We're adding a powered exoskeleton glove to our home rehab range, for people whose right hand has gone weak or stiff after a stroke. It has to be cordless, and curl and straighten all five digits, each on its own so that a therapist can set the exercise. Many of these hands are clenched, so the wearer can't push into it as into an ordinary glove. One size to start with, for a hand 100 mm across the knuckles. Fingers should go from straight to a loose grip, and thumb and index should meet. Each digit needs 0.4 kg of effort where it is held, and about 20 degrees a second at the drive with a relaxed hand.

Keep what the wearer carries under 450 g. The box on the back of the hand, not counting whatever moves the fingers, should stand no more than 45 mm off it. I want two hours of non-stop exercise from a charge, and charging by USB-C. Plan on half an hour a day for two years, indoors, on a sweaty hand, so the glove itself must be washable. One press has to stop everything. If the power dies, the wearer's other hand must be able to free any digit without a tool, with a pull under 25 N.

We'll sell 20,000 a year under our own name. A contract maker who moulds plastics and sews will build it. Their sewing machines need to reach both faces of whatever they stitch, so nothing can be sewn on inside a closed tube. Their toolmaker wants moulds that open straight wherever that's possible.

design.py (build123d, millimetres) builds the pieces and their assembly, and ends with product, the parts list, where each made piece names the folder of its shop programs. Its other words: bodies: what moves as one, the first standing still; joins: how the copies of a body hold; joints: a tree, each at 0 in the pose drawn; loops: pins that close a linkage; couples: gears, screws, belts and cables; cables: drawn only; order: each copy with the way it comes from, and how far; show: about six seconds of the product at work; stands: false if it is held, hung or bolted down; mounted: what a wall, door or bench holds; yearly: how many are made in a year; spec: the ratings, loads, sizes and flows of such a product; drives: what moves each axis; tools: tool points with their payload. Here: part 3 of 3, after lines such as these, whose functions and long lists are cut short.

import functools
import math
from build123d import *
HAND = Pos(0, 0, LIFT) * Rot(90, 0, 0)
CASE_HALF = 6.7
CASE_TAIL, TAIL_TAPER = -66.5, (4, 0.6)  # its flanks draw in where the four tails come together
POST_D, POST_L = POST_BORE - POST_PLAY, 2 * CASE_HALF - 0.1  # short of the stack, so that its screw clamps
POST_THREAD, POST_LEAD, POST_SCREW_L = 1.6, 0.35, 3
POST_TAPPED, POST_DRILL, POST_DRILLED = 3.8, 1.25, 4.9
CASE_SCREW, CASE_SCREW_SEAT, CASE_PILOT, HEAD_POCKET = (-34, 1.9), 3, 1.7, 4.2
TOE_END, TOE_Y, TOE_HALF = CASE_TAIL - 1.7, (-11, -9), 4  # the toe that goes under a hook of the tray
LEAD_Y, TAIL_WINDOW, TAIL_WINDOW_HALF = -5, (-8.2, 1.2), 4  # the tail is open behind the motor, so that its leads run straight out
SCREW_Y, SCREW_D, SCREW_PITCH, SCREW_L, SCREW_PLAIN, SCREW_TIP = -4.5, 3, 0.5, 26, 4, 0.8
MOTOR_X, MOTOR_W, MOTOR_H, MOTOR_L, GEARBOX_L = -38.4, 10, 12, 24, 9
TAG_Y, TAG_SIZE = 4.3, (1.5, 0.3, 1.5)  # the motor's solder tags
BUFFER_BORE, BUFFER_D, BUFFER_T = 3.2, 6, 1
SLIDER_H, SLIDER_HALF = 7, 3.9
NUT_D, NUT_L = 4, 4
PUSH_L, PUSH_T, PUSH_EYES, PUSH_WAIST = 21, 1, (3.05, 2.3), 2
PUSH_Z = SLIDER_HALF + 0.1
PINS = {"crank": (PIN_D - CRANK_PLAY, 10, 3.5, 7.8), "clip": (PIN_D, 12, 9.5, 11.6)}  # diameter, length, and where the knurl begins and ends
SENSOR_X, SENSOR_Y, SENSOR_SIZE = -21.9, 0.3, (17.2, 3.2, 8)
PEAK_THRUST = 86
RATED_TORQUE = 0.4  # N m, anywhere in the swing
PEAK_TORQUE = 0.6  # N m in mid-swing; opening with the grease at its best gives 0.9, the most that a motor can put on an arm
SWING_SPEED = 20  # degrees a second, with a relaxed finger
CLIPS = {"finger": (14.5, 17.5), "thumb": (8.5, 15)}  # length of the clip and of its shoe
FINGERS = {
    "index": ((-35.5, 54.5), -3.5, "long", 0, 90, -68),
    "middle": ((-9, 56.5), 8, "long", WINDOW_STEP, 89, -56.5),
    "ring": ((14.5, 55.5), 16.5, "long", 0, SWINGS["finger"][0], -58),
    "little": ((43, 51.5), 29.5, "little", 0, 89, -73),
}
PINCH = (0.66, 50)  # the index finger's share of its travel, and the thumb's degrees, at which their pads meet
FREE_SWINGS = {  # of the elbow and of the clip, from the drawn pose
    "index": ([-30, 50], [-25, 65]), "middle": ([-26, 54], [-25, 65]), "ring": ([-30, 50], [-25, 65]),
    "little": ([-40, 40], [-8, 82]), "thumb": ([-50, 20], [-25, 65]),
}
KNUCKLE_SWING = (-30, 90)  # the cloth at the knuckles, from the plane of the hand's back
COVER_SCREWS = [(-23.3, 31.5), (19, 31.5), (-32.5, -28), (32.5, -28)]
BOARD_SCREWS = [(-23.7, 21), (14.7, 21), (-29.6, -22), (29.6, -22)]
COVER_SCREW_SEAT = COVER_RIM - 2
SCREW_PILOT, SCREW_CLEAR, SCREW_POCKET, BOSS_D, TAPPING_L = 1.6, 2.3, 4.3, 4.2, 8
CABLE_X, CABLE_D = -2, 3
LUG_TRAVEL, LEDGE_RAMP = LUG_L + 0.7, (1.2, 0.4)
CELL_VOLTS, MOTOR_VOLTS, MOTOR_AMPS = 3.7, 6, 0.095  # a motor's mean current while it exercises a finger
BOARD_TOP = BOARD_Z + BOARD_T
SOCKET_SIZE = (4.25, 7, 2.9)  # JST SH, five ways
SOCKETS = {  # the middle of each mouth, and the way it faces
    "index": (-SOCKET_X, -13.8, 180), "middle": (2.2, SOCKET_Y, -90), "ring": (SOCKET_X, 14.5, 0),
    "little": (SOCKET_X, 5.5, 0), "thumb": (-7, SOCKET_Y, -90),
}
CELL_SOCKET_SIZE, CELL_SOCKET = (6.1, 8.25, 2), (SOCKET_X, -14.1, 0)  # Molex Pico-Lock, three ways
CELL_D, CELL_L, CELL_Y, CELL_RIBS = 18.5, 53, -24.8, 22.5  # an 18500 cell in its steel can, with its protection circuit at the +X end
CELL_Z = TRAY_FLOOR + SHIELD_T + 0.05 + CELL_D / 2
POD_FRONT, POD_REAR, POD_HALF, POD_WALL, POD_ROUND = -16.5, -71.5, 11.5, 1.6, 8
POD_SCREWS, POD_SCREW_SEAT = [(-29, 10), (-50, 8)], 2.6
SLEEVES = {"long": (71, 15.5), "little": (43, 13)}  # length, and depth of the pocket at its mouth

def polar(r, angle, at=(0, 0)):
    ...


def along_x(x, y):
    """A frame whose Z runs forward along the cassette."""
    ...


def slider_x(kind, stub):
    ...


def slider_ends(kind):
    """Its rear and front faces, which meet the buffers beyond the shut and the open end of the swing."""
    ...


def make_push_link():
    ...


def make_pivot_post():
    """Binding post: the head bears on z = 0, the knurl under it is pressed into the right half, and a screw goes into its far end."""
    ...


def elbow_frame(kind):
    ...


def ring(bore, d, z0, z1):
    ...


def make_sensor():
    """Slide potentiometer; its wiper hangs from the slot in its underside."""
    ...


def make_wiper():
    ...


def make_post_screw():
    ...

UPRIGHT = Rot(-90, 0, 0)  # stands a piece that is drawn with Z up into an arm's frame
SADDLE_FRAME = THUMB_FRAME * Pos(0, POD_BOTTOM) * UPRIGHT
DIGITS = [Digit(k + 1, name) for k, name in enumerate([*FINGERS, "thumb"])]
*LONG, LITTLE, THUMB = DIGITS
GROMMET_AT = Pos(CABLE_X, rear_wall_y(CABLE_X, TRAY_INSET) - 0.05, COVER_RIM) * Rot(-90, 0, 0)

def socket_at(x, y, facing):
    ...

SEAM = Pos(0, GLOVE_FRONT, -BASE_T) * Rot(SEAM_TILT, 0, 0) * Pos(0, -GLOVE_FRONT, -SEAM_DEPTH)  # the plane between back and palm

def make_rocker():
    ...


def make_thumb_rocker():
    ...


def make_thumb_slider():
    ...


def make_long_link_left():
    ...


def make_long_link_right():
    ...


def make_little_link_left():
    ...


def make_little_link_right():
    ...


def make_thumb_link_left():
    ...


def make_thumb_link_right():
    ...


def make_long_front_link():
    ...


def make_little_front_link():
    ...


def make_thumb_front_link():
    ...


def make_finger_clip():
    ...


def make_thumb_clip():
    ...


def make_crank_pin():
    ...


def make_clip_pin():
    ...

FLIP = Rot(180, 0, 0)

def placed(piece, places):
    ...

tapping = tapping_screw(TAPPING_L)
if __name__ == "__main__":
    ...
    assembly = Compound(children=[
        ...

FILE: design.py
        THUMB.slider * make_thumb_slider(),  # Thumb slider-1
        *placed(ring(SCREW_D, NUT_D, -NUT_L, 0), [d.slider * along_x(slider_ends(d.drive)[0], 0) * FLIP for d in DIGITS]),  # Drive nut
        *placed(make_push_link(), [d.push * Pos(0, 0, z) for d in DIGITS for z in (-PUSH_Z - PUSH_T, PUSH_Z)]),  # Push link
        *placed(make_sensor(), [d.frame * Pos(SENSOR_X, SENSOR_Y) for d in DIGITS]),  # Position sensor
        *placed(make_wiper(), [d.slider * Pos(0, -SCREW_Y) for d in DIGITS]),  # Sensor wiper
        *placed(make_rocker(), [d.rocker for d in DIGITS[:4]]),  # Rocker
        THUMB.rocker * make_thumb_rocker(),  # Thumb rocker-1
        *placed(make_crank_pin(), [d.crank * Pos(0, 0, -PINS["crank"][1] / 2) for d in DIGITS]),  # Crank pin
        *placed(make_long_link_left(), [d.link for d in LONG]),  # Long link left
        *placed(make_long_link_right(), [d.link for d in LONG]),  # Long link right
        LITTLE.link * make_little_link_left(),  # Little link left-1
        LITTLE.link * make_little_link_right(),  # Little link right-1
        THUMB.link * make_thumb_link_left(),  # Thumb link left-1
        THUMB.link * make_thumb_link_right(),  # Thumb link right-1
        *placed(make_long_front_link(), [d.elbow for d in LONG]),  # Long front link
        LITTLE.elbow * make_little_front_link(),  # Little front link-1
        THUMB.elbow * make_thumb_front_link(),  # Thumb front link-1
        *placed(make_finger_clip(), [d.clip * UPRIGHT for d in DIGITS[:4]]),  # Finger clip
        THUMB.clip * UPRIGHT * make_thumb_clip(),  # Thumb clip-1
        *placed(make_clip_pin(), [d.clip * Pos(0, 0, -PINS["clip"][1] / 2) for d in DIGITS]),  # Clip pin
        *placed(make_pivot_post(), [at * Pos(0, 0, CASE_HALF) for d in DIGITS for at in d.posts]),  # Pivot post
        *placed(make_post_screw(), [at * FLIP * Pos(0, 0, CASE_HALF) for d in DIGITS for at in d.posts]),  # Post screw
        *placed(tapping, [d.frame * Pos(*CASE_SCREW, -CASE_SCREW_SEAT) * FLIP for d in DIGITS]),  # Cassette screw
        *placed(tapping, [HAND * Pos(x, y, BOARD_TOP) for x, y in BOARD_SCREWS]),  # Board screw
        *placed(tapping, [HAND * Pos(x, y, COVER_SCREW_SEAT) * FLIP for x, y in COVER_SCREWS]),  # Cover screw
        *placed(tapping, [THUMB.frame * Pos(x, y, -POD_SCREW_SEAT) * FLIP for x, y in POD_SCREWS]),  # Pod screw
    ])


# ---------------------------------------------------------------- the product

def point(frame, x=0, y=0, z=0):
    return [round(v, 4) for v in (frame * Pos(x, y, z)).position]


def way(frame, x=0, y=0, z=0):
    return [round(v, 6) for v in ((frame * Pos(x, y, z)).position - frame.position).normalized()]


def of(d, piece):
    """The name of a digit's own copy of a piece."""
    if piece == "root":
        return f"{d.name.capitalize()} root-1"
    if piece in ("clip", "shoe"):
        return f"Thumb {piece}-1" if d is THUMB else f"Finger {piece}-{d.number}"
    if piece in ("Rocker", "Slider") and d is THUMB:
        return f"Thumb {piece.lower()}-1"
    if piece.islower():
        return f"{d.kind.capitalize()} {piece}-{d.number if d.kind == 'long' else 1}"
    return f"{piece}-{d.number}"


def posts(d, piece):
    return [f"{piece}-{3 * d.number - k}" for k in (2, 1, 0)]


def push_links(d):
    return [f"Push link-{2 * d.number - k}" for k in (1, 0)]


def buffers(d):
    return [f"Buffer-{2 * d.number - k}" for k in (1, 0)]


def sleeve(d):
    return ["Thumb upper panel-1", "Thumb lower panel-1"] if d is THUMB else [of(d, "sleeve back"), of(d, "pocket")]


def copies(piece, count):
    return [f"{piece}-{k + 1}" for k in range(count)]


def bodies(d):
    moving = {
        "drive link": [*(of(d, p) for p in ("Rocker", "Crank pin", "link left", "link right")),
                       *(posts(d, p)[2] for p in ("Pivot post", "Post screw"))],
        "front link": [of(d, "front link")],
        "tip": sleeve(d) + [of(d, p) for p in ("shoe", "clip", "Clip pin")],
        "slider": [of(d, p) for p in ("Slider", "Drive nut", "Sensor wiper")],
        "left push link": push_links(d)[:1],
        "right push link": push_links(d)[1:],
        "shaft": [of(d, p) for p in ("Lead screw", "Bearing inner ring", "Thrust nut")],
    }
    if d is not THUMB:
        moving["root"] = [of(d, "root")]
    return {f"{d.name} {name}": members for name, members in moving.items()}


def joins(d):
    cloth = [sleeve(d)[1], sleeve(d)[0], "Thumb web-1" if d is THUMB else of(d, "root"), "Back panel-1"]
    seams = [(a, b, "sew") for a, b in zip(cloth, cloth[1:])] + [(of(d, "shoe"), sleeve(d)[0], "sew")]
    if d is THUMB:
        seams += [("Thumb gusset-1", name, "sew") for name in (sleeve(d)[0], "Thumb web-1", "Palm panel-1")]
    fits = [("Crank pin", "Rocker", "press"), ("Clip pin", "clip", "press"),
            ("Thrust nut", "Lead screw", "glue"),  # set to NUT_GAUGE on the bench, and kept there by thread locker
            ("Drive nut", "Slider", "press"),  # set in hot, so that the plastic flows round its knurl
            ("Position sensor", "Cassette right", "press"),  # between crush ribs
            ("link left", "link right", "weld"),  # ultrasonic
            ("link right", "Rocker", "snap"), ("clip", "shoe", "snap"),
            ("Drive plug", "Drive socket", "press")]  # held by its friction lock
    knurls = [(post, of(d, half), "press") for post, half in zip(posts(d, "Pivot post"), ("Cassette right", "Cassette right", "link right"))]
    seat = [(buffers(d)[0], of(d, half), "clamp") for half in ("Cassette left", "Cassette right")]
    return seams + knurls + seat + [(of(d, a), of(d, b), how) for a, b, how in fits] + [(of(d, "Drive socket"), "Board-1", "solder")]


def joints(d):
    """Positive values close the hand; no drive opens it further than it is drawn."""
    def joint(name, on, moves, at, **more):
        return {"name": f"{d.name} {name}", "type": "hinge", "on": on if on == "frame" else f"{d.name} {on}", "moves": f"{d.name} {moves}",
                "at": point(at), "axis": way(d.frame, z=-1), **more}

    stroke = [0, round(slider_x(d.drive, d.stub) - slider_x(d.drive, d.shut), 2)]
    found = [
        joint("base", "frame", "drive link", d.frame, range=[0, d.stub - d.shut]),
        joint("elbow", "drive link", "front link", d.elbow, range=FREE_SWINGS[d.name][0]),
        joint("slide", "frame", "slider", d.slider, type="slide", axis=way(d.frame, x=-1), range=stroke),
        joint("left trunnion", "slider", "left push link", d.slider * Pos(0, 0, -SLIDER_HALF - 0.5)),
        joint("right trunnion", "slider", "right push link", d.slider * Pos(0, 0, SLIDER_HALF + 0.5)),
        joint("screw", "frame", "shaft", d.motor, axis=way(d.frame, x=1)),
    ]
    # The cloth bends with the wearer's joints, which lie some 10 mm deeper than these hinges
    if d is THUMB:
        return found + [joint("knuckle", "frame", "tip", d.knuckle, range=[0, 66], flexes=sleeve(d)[0])]
    return found + [joint("knuckle", "frame", "root", d.knuckle, range=[round(d.lift + end) for end in KNUCKLE_SWING], flexes=of(d, "root")),
                    joint("middle joint", "root", "tip", d.sleeve, range=[0, 90], flexes=sleeve(d)[0])]


def loops(d):
    axis = way(d.frame, z=-1)
    return [{"between": [f"{d.name} front link", f"{d.name} tip"], "at": point(d.clip),
             "axis": axis, "name": f"{d.name} clip", "range": FREE_SWINGS[d.name][1]},
            *({"between": [f"{d.name} {side} push link", f"{d.name} drive link"],
               "at": point(d.crank, z=z * (SLIDER_HALF + 0.5)), "axis": axis}
              for side, z in (("left", -1), ("right", 1)))]


def put(*names, come=None, travel=20, **more):
    return {"put": list(names), **({"from": come, "travel": travel} if come else {}), **more}


def group(name, *steps):
    return {"group": name, "steps": list(steps)}


def cassette_steps(d):
    """Everything is laid into the right half, which lies on its flank. The drive comes ready, with its thrust nut locked in the gauge."""
    right, left, ahead, behind = way(d.frame, z=1), way(d.frame, z=-1), way(d.frame, x=1), way(d.frame, x=-1)
    rear_buffer, front_buffer = buffers(d)
    return group(
        f"{d.name} cassette",
        put(of(d, "Cassette right")),
        put(*posts(d, "Pivot post")[:2], come=right),
        put(push_links(d)[1], come=left),
        group(f"{d.name} rocker", put(of(d, "Rocker")), put(of(d, "Crank pin"), come=right, travel=12)),
        put(f"@{d.name} rocker", come=left),
        group(f"{d.name} drive",
              put(of(d, "Gearmotor"), of(d, "Lead screw")),
              put(of(d, "Bearing inner ring"), of(d, "Bearing outer ring"), come=ahead, travel=28),
              put(of(d, "Thrust nut"), come=ahead, travel=24),
              put(rear_buffer, come=ahead),
              group(f"{d.name} slider", put(of(d, "Slider")), put(of(d, "Drive nut"), come=behind, travel=8)),
              put(f"@{d.name} slider", come=ahead, travel=14),
              put(front_buffer, come=ahead, travel=5)),
        put(f"@{d.name} drive", come=left),
        put(of(d, "Thrust plate"), come=left),
        put(of(d, "Position sensor"), of(d, "Sensor wiper"), come=left),
        put(push_links(d)[0], come=left),
        put(of(d, "Cassette left"), come=left),
        put(of(d, "Cassette screw"), *posts(d, "Post screw")[:2], come=left, travel=14))


def slide_on(name, base):
    """Down over the lugs, and along until the detent clicks."""
    return put(name, path=[[round(length * v, 3) for v in toward] for length, toward in ((LUG_TRAVEL, way(base, x=-1)), (30, way(base, z=1)))])


def hook_in(d):
    """A finger's cassette goes toe first under its hook, and then down onto its key."""
    tilt = {"at": point(d.frame, TOE_END, TOE_Y[1]), "axis": way(d.frame, z=1), "angle": 2.5}
    return put(f"@{d.name} cassette", turn=tilt, path=[[round(length * v, 3) for v in toward]
                                                       for length, toward in ((2, way(d.frame, x=1)), (25, way(d.frame, y=1)))])


def arm_steps(d):
    right, left = way(d.frame, z=1), way(d.frame, z=-1)
    return [group(f"{d.name} arm",
                  put(of(d, "link left")),
                  put(of(d, "link right"), come=right, travel=10),
                  group(f"{d.name} front", put(of(d, "front link")), put(of(d, "clip"), come=way(d.clip, y=-1), travel=10),
                        put(of(d, "Clip pin"), come=right, travel=14)),
                  put(f"@{d.name} front", come=way(d.link * elbow_frame(d.kind), y=-1), travel=14),
                  put(posts(d, "Pivot post")[2], come=right),
                  put(posts(d, "Post screw")[2], come=left, travel=8)),
            put(f"@{d.name} arm", come=way(d.link, x=1))]


def sleeve_steps(d):
    """The shoe is sewn to the open panel, where the needle reaches it from both sides; only then is the sleeve closed."""
    steps = [group(f"{d.name} sleeve", put(sleeve(d)[0]), put(of(d, "shoe"), come=way(d.knuckle, y=1)),
                   put(sleeve(d)[1], come=way(d.knuckle, y=-1)))]
    if d is THUMB:
        return steps + [put("Thumb gusset-1", come=way(HAND * SEAM, z=-1)), put("@thumb sleeve", come=way(d.frame, z=-1), travel=30)]
    return [put(of(d, "root"), come=way(d.knuckle, x=1))] + steps + [put(f"@{d.name} sleeve", come=way(d.knuckle, x=1))]


UP, DOWN = way(HAND, z=1), way(HAND, z=-1)
ORDER = [
    put("Back panel-1"),
    put("Palm strap-1", come=DOWN),
    group("strap tab", put("Strap tab-1"), put("Hook patch-1", come=UP, travel=5)),
    put("@strap tab", come=way(HAND, y=1), travel=30),
    put("Housing base-1", come=UP),
    put("Palm panel-1", come=way(HAND * SEAM, z=-1)),
    put("Thumb web-1", come=way(HAND * SEAM, z=-1)),
    group("wrist tab", put("Wrist tab-1"), put("Hook patch-2", "Hook patch-3", come=way(HAND * SEAM, z=1), travel=5)),
    put("@wrist tab", come=way(HAND * SEAM, z=-1)),
    put("Pod base-1", come=way(THUMB.frame, y=1)),
    group("cuff", put("Cuff-1"), put("Cuff binding-1", come=way(HAND * SEAM, y=-1))),
    put("@cuff", come=way(HAND * SEAM, y=-1)),
    *(step for d in DIGITS for step in sleeve_steps(d)),
    # Pod and housing are closed side by side on the bench, with the thumb's cable between them, and go onto the glove before the arms.
    group("pod",
          put("Pod left-1"),
          cassette_steps(THUMB),
          put("@thumb cassette", "Grommet-2", come=way(THUMB.frame, z=1)),
          put("Pod right-1", come=way(THUMB.frame, z=1)),
          put(*copies("Pod screw", 2), come=way(THUMB.frame, z=-1))),
    group("housing",
          put("Tray-1"),
          put("Cell shield-1", come=UP, travel=25),
          *(step for d in DIGITS[:4] for step in (cassette_steps(d), hook_in(d))),
          put("Cell-1", "Grommet-1", come=UP, travel=25),
          group("retainer", put("Retainer-1"), put(*copies("Cell pad", 2), come=DOWN, travel=5)),
          put("@retainer", come=UP),
          group("board", put("Board-1"), put(*copies("Tact switch", 5), *copies("Drive socket", 5), "Cell socket-1", come=UP, travel=5),
                put("USB socket-1", come=DOWN, travel=5)),
          put("@board", come=UP),
          put(*copies("Board screw", 4), come=UP),
          *(put(of(d, "Drive plug"), come=way(socket_at(*SOCKETS[d.name]), x=1), travel=5) for d in DIGITS),
          put("Cell plug-1", come=way(socket_at(*CELL_SOCKET), x=1), travel=7),
          group("cover", put("Cover-1"), put("Button mat-1", come=DOWN, travel=25)),
          put("@cover", come=UP, travel=25),
          put(*copies("Cover screw", 4), come=DOWN, travel=25)),
    slide_on("@housing", HAND),
    slide_on("@pod", HAND * SADDLE_FRAME),
    *(step for d in DIGITS for step in arm_steps(d)),
]


def cable(d, colour, *stations):
    """stations: (frame, place, direction)"""
    return {"d": d, "finish": f"{colour} plastic",
            "through": [["frame", point(frame, *at), way(frame, *toward)] for frame, at, toward in stations]}


BACK = (-1, 0, 0)
CORES = [("red", 0.7), ("black", 0.7), ("orange", 0.6), ("white", 0.6), ("blue", 0.6)]  # two to the motor, three to the sensor
LEAD_WAYS = {  # from behind each cassette to its plug, in the hand's frame
    "index": [((-32.5, -16.8, 13.5), (-0.6, -0.5, 0.7)), ((-38, -15, 21.5), (-0.2, 0.25, 1))],
    "middle": [((-16.5, -14.8, 15.5), (0.6, -0.55, 0.55)), ((-9.5, -15, 19), (1, 0.25, 0.2)), ((-3.5, -14, 19.8), (1, -0.1, 0.1))],
    "ring": [((-2.8, -14, 15), (0.7, -0.6, 0.35)), ((6, -14, 17.5), (1, 0.2, 0.1)), ((22, -9.5, 17.5), (1, 0.4, 0)),
             ((32.5, 9, 15.5), (0.4, 1, 0)), ((37.8, 14.5, 22.5), (0, 0.1, 1))],
    "little": [((10, -11.8, 13), (0.35, -1, 0)), ((15, -14, 12.8), (1, 0.15, 0)), ((22, -9.5, 12.5), (1, 0.7, 0.1)),
               ((34, 0.5, 16), (0.5, 1, 0.5)), ((37.8, 5.5, 22.5), (0, 0.1, 1))],
    "thumb": [((-4.5, -33.5, 21.5), (-0.5, 0.1, 1))],
}
OVER_CELL = [(-19.5, 20.8, (0, -1, 0.3)), (CELL_Y, 22, (0, -1, 0)), (-29.4, 20.8, (0, -1, -0.05)), (-32.2, 23.4, (0, 0, 1)),
             (-29.6, 26.1, (0, 1, 0))]  # side by side
CABLE_LOOP = [((-38.5, -81, -17), (0.25, -1, 0.15)), ((-26.7, -100, -8.5), (1, 0, 0.6)),
              ((-13.4, -85, 4), (0.45, 1, 0.45)), ((-5, -54, 15.5), (0.2, 1, 0.2))]


def drive_leads(d):
    """Five cores from a digit's motor and sensor to its plug; the thumb's pass through the black cable on their way."""
    leads = []
    for k, (colour, size) in enumerate(CORES):
        up, across = polar(0.65, 216 - 72 * k)
        if k < 2:
            tag = 2 * k - 1
            inside = [(d.frame, (MOTOR_X - MOTOR_L - 0.7, SCREW_Y + tag * (TAG_Y - 0.5), 0), (-1, -0.35 * tag, 0))]
        else:
            lane = 0.7 * (3 - k)
            window = ((CASE_TAIL + 0.8, -1.2, lane + 2.2), (-1, -1, -0.55)) if d is THUMB else ((CASE_TAIL, 0.5, lane + 2.6), (-1, -0.1, -0.15))
            inside = [(d.frame, (SENSOR_X - 3, SENSOR_Y + SENSOR_SIZE[1], lane), (-1, 0.6, 0)),
                      (d.frame, (CASE_SCREW[0], 4.8, lane), BACK), (d.frame, (-38, 4.5, lane), (-1, -0.45, 0)),
                      (d.frame, (-44, 2.5, lane), BACK), (d.frame, (-52, 2.5, lane + 0.4), (-1, 0, 0.3)),
                      (d.frame, (MOTOR_X - MOTOR_L + 1, 1.6, lane + 3.5), (-1, -0.3, 0)), (d.frame, *window)]
        first = 1 if k >= 2 and d in DIGITS[1:4] else 0  # the sensor's cores leave on the side to which these leads turn
        run = [(HAND, (x + across, y + up, z + up), toward) for (x, y, z), toward in LEAD_WAYS[d.name][first:]]
        if d.name == "middle":
            run += [(HAND, (SOCKETS[d.name][0] + 0.8 * (k - 2), y, z), toward) for y, z, toward in OVER_CELL]
        run.append((socket_at(*SOCKETS[d.name]), (1.5, k - 2, SOCKET_SIZE[2] / 2), BACK))
        if d is THUMB:
            leads += [cable(size, colour, *inside, (d.frame, (POD_REAR + 2.6, LEAD_Y + up, across), BACK)),
                      cable(size, colour, (HAND * GROMMET_AT, (across, up, 2.7), (0, 0, 1)), *run)]
        else:
            leads.append(cable(size, colour, *inside, *run))
    return leads


def thumb_cable():
    return cable(CABLE_D, "black", *((THUMB.frame, (POD_REAR + x, LEAD_Y, 0), BACK) for x in (2.6, -2)),
                 *((HAND, at, toward) for at, toward in CABLE_LOOP),
                 *((HAND * GROMMET_AT, (0, 0, z), (0, 0, 1)) for z in (-2, 2.7)))


def cell_leads():
    return [cable(1.2, colour, (HAND, (CELL_L / 2, -17.5 + lane, CELL_Z), (1, 0.4, 0)), (HAND, (34, -14.5 + lane, 14), (1, 0.2, 0.8)),
                  (HAND, (37.8, CELL_SOCKET[1] + lane, 21), (0, 0, 1)), (socket_at(*CELL_SOCKET), (1.5, lane, 1), BACK))
            for colour, lane in (("red", -1.4), ("black", 0), ("yellow", 1.4))]


def made(name, material, finish, **more):
    return {name: {"folder": name.lower().replace(" ", "_"), "material": material, "finish": finish, **more}}


def bought(name, what, **more):
    return {name: {"bought": what, **more}}


def thread(male, d, pitch, z0, z1):
    return [{"male": male, "d": d, "pitch": pitch, "from": [0, 0, z0], "to": [0, 0, z1]}]


BLACK, CLOTH = "#26272a plastic", "#1c1c1d fabric"
MOTOR = f"N20 gear motor 6 V 75:1, 290 rpm and 0.04 A unloaded, 76 mN m and 0.67 A at stall, with M3 x {SCREW_L} screw shaft"
BEARING = "thrust ball bearing F3-8M, 3 x 8 x 3.5"
SENSOR = "linear position sensor 10k, 12 mm travel, dust-proof resistive track for 200,000 cycles"
SIZES = ("Long", "Little", "Thumb")
PIECES = [
    *(made(name, "ABS", BLACK) for name in ("Cover", "Tray", "Retainer", "Pod left", "Pod right")),
    *(made(name, "PA6-GF30", BLACK) for name in ("Cassette left", "Cassette right", "Rocker", "Thumb rocker", "Housing base", "Pod base")),
    *(made(f"{size} front link", "PA6-GF30", BLACK) for size in SIZES),
    *(made(f"{size} link {side}", "PC-ABS", BLACK) for size in SIZES for side in ("left", "right")),
    *(made(name, "acetal (POM)", "white plastic") for name in ("Slider", "Thumb slider")),
    *(made(f"{kind.capitalize()} {part}", "acetal (POM)", BLACK) for kind in CLIPS for part in ("clip", "shoe")),
    made("Button mat", "silicone", "#12cfd8 plastic"),
    made("Push link", "stainless steel 304", "stainless steel"),
    made("Thrust plate", "phosphor bronze", "bronze"),
    made("Pivot post", "stainless steel 304", "stainless steel", threads=thread(False, POST_THREAD, POST_LEAD, -POST_L, POST_TAPPED - POST_L)),
    made("Crank pin", "bolt steel 23MnB4", "blackened steel"),  # hard, so that it doesn't gall in the stainless links
    made("Clip pin", "stainless steel 304", "stainless steel"),
    made("Board", "FR4", "green plastic"),
    # The cloth is loop-faced neoprene, pressed hot and butt-seamed; cuff and binding are elastic tape, and the patches hook tape
    # Back panel, palm panel and wrist tab have a woven layer that doesn't stretch: shut, they are the band that holds the pod's base
    # The back of the glove is parted where it folds, at the knuckles and middle joints
    *(made(name, "fabric", CLOTH) for name in ("Back panel", "Palm panel", "Thumb web", "Thumb gusset", "Thumb upper panel", "Thumb lower panel")),
    *(made(name, "fabric", CLOTH) for name in ("Cuff", "Cuff binding", "Palm strap", "Strap tab", "Wrist tab", "Hook patch")),
    *(made(f"{name.capitalize()} root", "fabric", CLOTH) for name in FINGERS),
    *(made(f"{kind.capitalize()} {part}", "fabric", CLOTH) for kind in SLEEVES for part in ("sleeve back", "pocket")),
    made("Cell pad", "foam", "black foam"),
    made("Cell shield", "PC", "black plastic"),
    bought("Gearmotor", MOTOR, material="steel", finish="zinc steel", grams=8.8),
    bought("Lead screw", MOTOR, material="steel", finish="steel", grams=1.3,
           threads=thread(True, SCREW_D, SCREW_PITCH, SCREW_PLAIN, SCREW_L)),
    bought("Bearing inner ring", BEARING, material="steel", finish="steel", grams=0.55),  # shaft washer, balls and cage
    bought("Bearing outer ring", BEARING, material="steel", finish="steel", grams=0.3),  # housing washer
    bought("Buffer", f"NBR washer {BUFFER_BORE} x {BUFFER_D} x {BUFFER_T}, 80 Shore A", material="rubber", finish="black rubber", grams=0.03),
    bought("Thrust nut", f"ISO4035 M{SCREW_D}"),
    bought("Drive nut", f"INSERT M{SCREW_D}x{NUT_L}"),
    bought("Position sensor", SENSOR, finish="grey plastic", grams=0.8),
    bought("Sensor wiper", SENSOR, finish="black plastic", grams=0.05),
    bought("Post screw", f"wafer head screw M{POST_THREAD}x{POST_SCREW_L} with locking patch", material="stainless steel",
           finish="stainless steel", grams=0.17, threads=thread(True, POST_THREAD, POST_LEAD, 0, -POST_SCREW_L)),
    *(bought(f"{where} screw", f"TAPPING 2x{TAPPING_L}") for where in ("Cassette", "Board", "Cover", "Pod")),
    bought("Cell", "lithium-ion cell 18500, 3.7 V 2000 mAh 4 A, with protection circuit, thermistor and leads", finish="blue plastic", grams=35),
    bought("Tact switch", "tact switch 6 x 6 x 3.1, 3.5 N, 12 V 50 mA", finish="black plastic", grams=0.2),
    bought("Drive socket", "JST SM05B-SRSS-TB header, 1 A", finish="white plastic", grams=0.1),
    bought("Drive plug", "JST SHR-05V-S keyed plug, 1 A", finish="white plastic", grams=0.05),
    bought("Cell socket", "Molex Pico-Lock 504050-0391 header, 3.5 A", finish="black plastic", grams=0.2),
    bought("Cell plug", "Molex Pico-Lock 504051-0301 keyed plug, 3.5 A", finish="black plastic", grams=0.1),
    bought("USB socket", "USB-C receptacle, 6 pins, 5 V 3 A", material="stainless steel", finish="stainless steel", grams=0.5),
    bought("Grommet", "strain relief grommet, moulded onto the 3 mm cable", material="rubber", finish="black rubber", grams=0.06),
]


def grip(share, thumb):
    """Curls the fingers by a share of their travel, and the thumb by so many degrees; the wearer's middle joints bend along with them."""
    move = {f"{d.name} base": round(share * (d.stub - d.shut - 1), 1) for d in DIGITS[:4]}
    return move | {f"{d.name} middle joint": round(55 * share, 1) for d in DIGITS[:4]} | {"thumb base": thumb}


product = {
    "name": "Hand rehabilitation exoskeleton glove",
    "yearly": 20000,
    "pieces": {name: piece for entry in PIECES for name, piece in entry.items()},
    "stands": False,
    "mounted": ["Back panel-1"],  # the wearer's hand carries it
    "bodies": {"frame": ["Back panel-1"], **{name: members for d in DIGITS for name, members in bodies(d).items()}},
    "joins": [
        *((name, "Back panel-1", "sew") for name in ("Palm panel-1", "Wrist tab-1", "Cuff-1", "Palm strap-1", "Strap tab-1", "Housing base-1")),
        *((name, "Palm panel-1", "sew") for name in ("Cuff-1", "Thumb web-1", "Pod base-1")),
        ("Cuff-1", "Wrist tab-1", "sew"), ("Cuff binding-1", "Cuff-1", "sew"),
        *(zip(copies("Hook patch", 3), ("Strap tab-1", "Wrist tab-1", "Wrist tab-1"), 3 * ["sew"])),
        # hook and loop, which the wearer opens and sets
        *(zip(copies("Hook patch", 3), ("Palm strap-1", "Palm panel-1", "Palm panel-1"), 3 * ["glue"])),
        ("Tray-1", "Housing base-1", "snap"), ("Pod left-1", "Pod base-1", "snap"), ("Pod right-1", "Pod base-1", "snap"),
        ("Cell shield-1", "Tray-1", "glue"), *((pad, "Retainer-1", "glue") for pad in copies("Cell pad", 2)),  # all three are self-adhesive
        ("Cell plug-1", "Cell socket-1", "press"),  # held by its two latches
        *((name, "Board-1", "solder") for name in (*copies("Tact switch", 5), "Cell socket-1", "USB socket-1")),
        *(join for d in DIGITS for join in joins(d)),
    ],
    "joints": [joint for d in DIGITS for joint in joints(d)],
    "loops": [loop for d in DIGITS for loop in loops(d)],
    "couples": [{"follows": f"{d.name} screw", "drive": f"{d.name} slide", "ratio": 360 / SCREW_PITCH,
                 "between": [of(d, "Lead screw"), of(d, "Drive nut")]} for d in DIGITS],
    "drives": [{"joint": f"{d.name} base", "by": [of(d, "Gearmotor"), of(d, "Lead screw")], "rated": RATED_TORQUE,
                "peak": PEAK_TORQUE, "speed": SWING_SPEED} for d in DIGITS],
    "tools": [{"on": of(d, "clip"), "at": point(d.clip), "payload_kg": 0.4} for d in DIGITS],
    # Rails: the cell gives 3.7 V at up to 3.5 A through its three-way plug, whose third core is the thermistor, a 4 A fuse and a power switch.
    # Behind that switch a boost converter makes 6.4 V at 1.8 A for the motors, which get 6 V after bridge and shunt, and a regulator 3.3 V
    # at 0.25 A for the controller, sensors, lamps and buzzer. USB-C brings 5 V to a 0.3 A charger, and the controller blocks all motion
    # while it is there.
    # Motors: each has half of a DRV8847 (1 A), which chops its current at 0.29 A without the controller, and a timer output for its speed;
    # the controller reads the shunts. All five at that limit take 1.45 A. Its two cores run to pins 1 and 2 of its socket.
    # Position sensors: each is read by an analogue input, which goes to a rail, outside the stroke, if its wiper or a core breaks; its three
    # cores run to pins 3 to 5 of the same socket. A thermistor on the board, above motors and cell, ends a session at 41 degrees C.
    # The thumb's swing is short, so the controller adds a pause of 2.6 s to each of its cycles, which spares its sensor.
    # The thumb's five cores share the black cable. There are no brakes: the screws lock themselves.
    # Stop: each press of the middle button flips a latch that works the power switch. Off, it cuts motors, sensors and controller from the
    # cell, which then gives some 15 uA, until the button is pressed again; the controller can clear the latch but not set it.
    "cables": [thumb_cable(), *cell_leads(), *(lead for d in DIGITS for lead in drive_leads(d))],
    "order": ORDER,
    "show": [
        {"move": grip(*PINCH), "seconds": 3.1},
        {"move": grip(1, 0), "seconds": 2.7},
        {"move": grip(0, 0), "seconds": 4.7},
    ],
    "spec": {
        "grams": 350,
        "volts": CELL_VOLTS,
        "watts": 3.5,  # all five digits cycling, with the thumb's pause left out: 5 x 0.095 A x 6.4 V / 0.9, and 0.1 W for the board
        "run_hours": 2,  # from 7.4 Wh
        "work": [{"drive": "middle slide", "by": "motor", "out": "middle base", "travel": DIGITS[1].stub - DIGITS[1].shut,
                  "newtons": 1000 * RATED_TORQUE, "rated": PEAK_THRUST}],
        "loads": [{"joint": f"{d.name} base", "newton_metres": PEAK_TORQUE} for d in (DIGITS[1], THUMB)],
    },
}
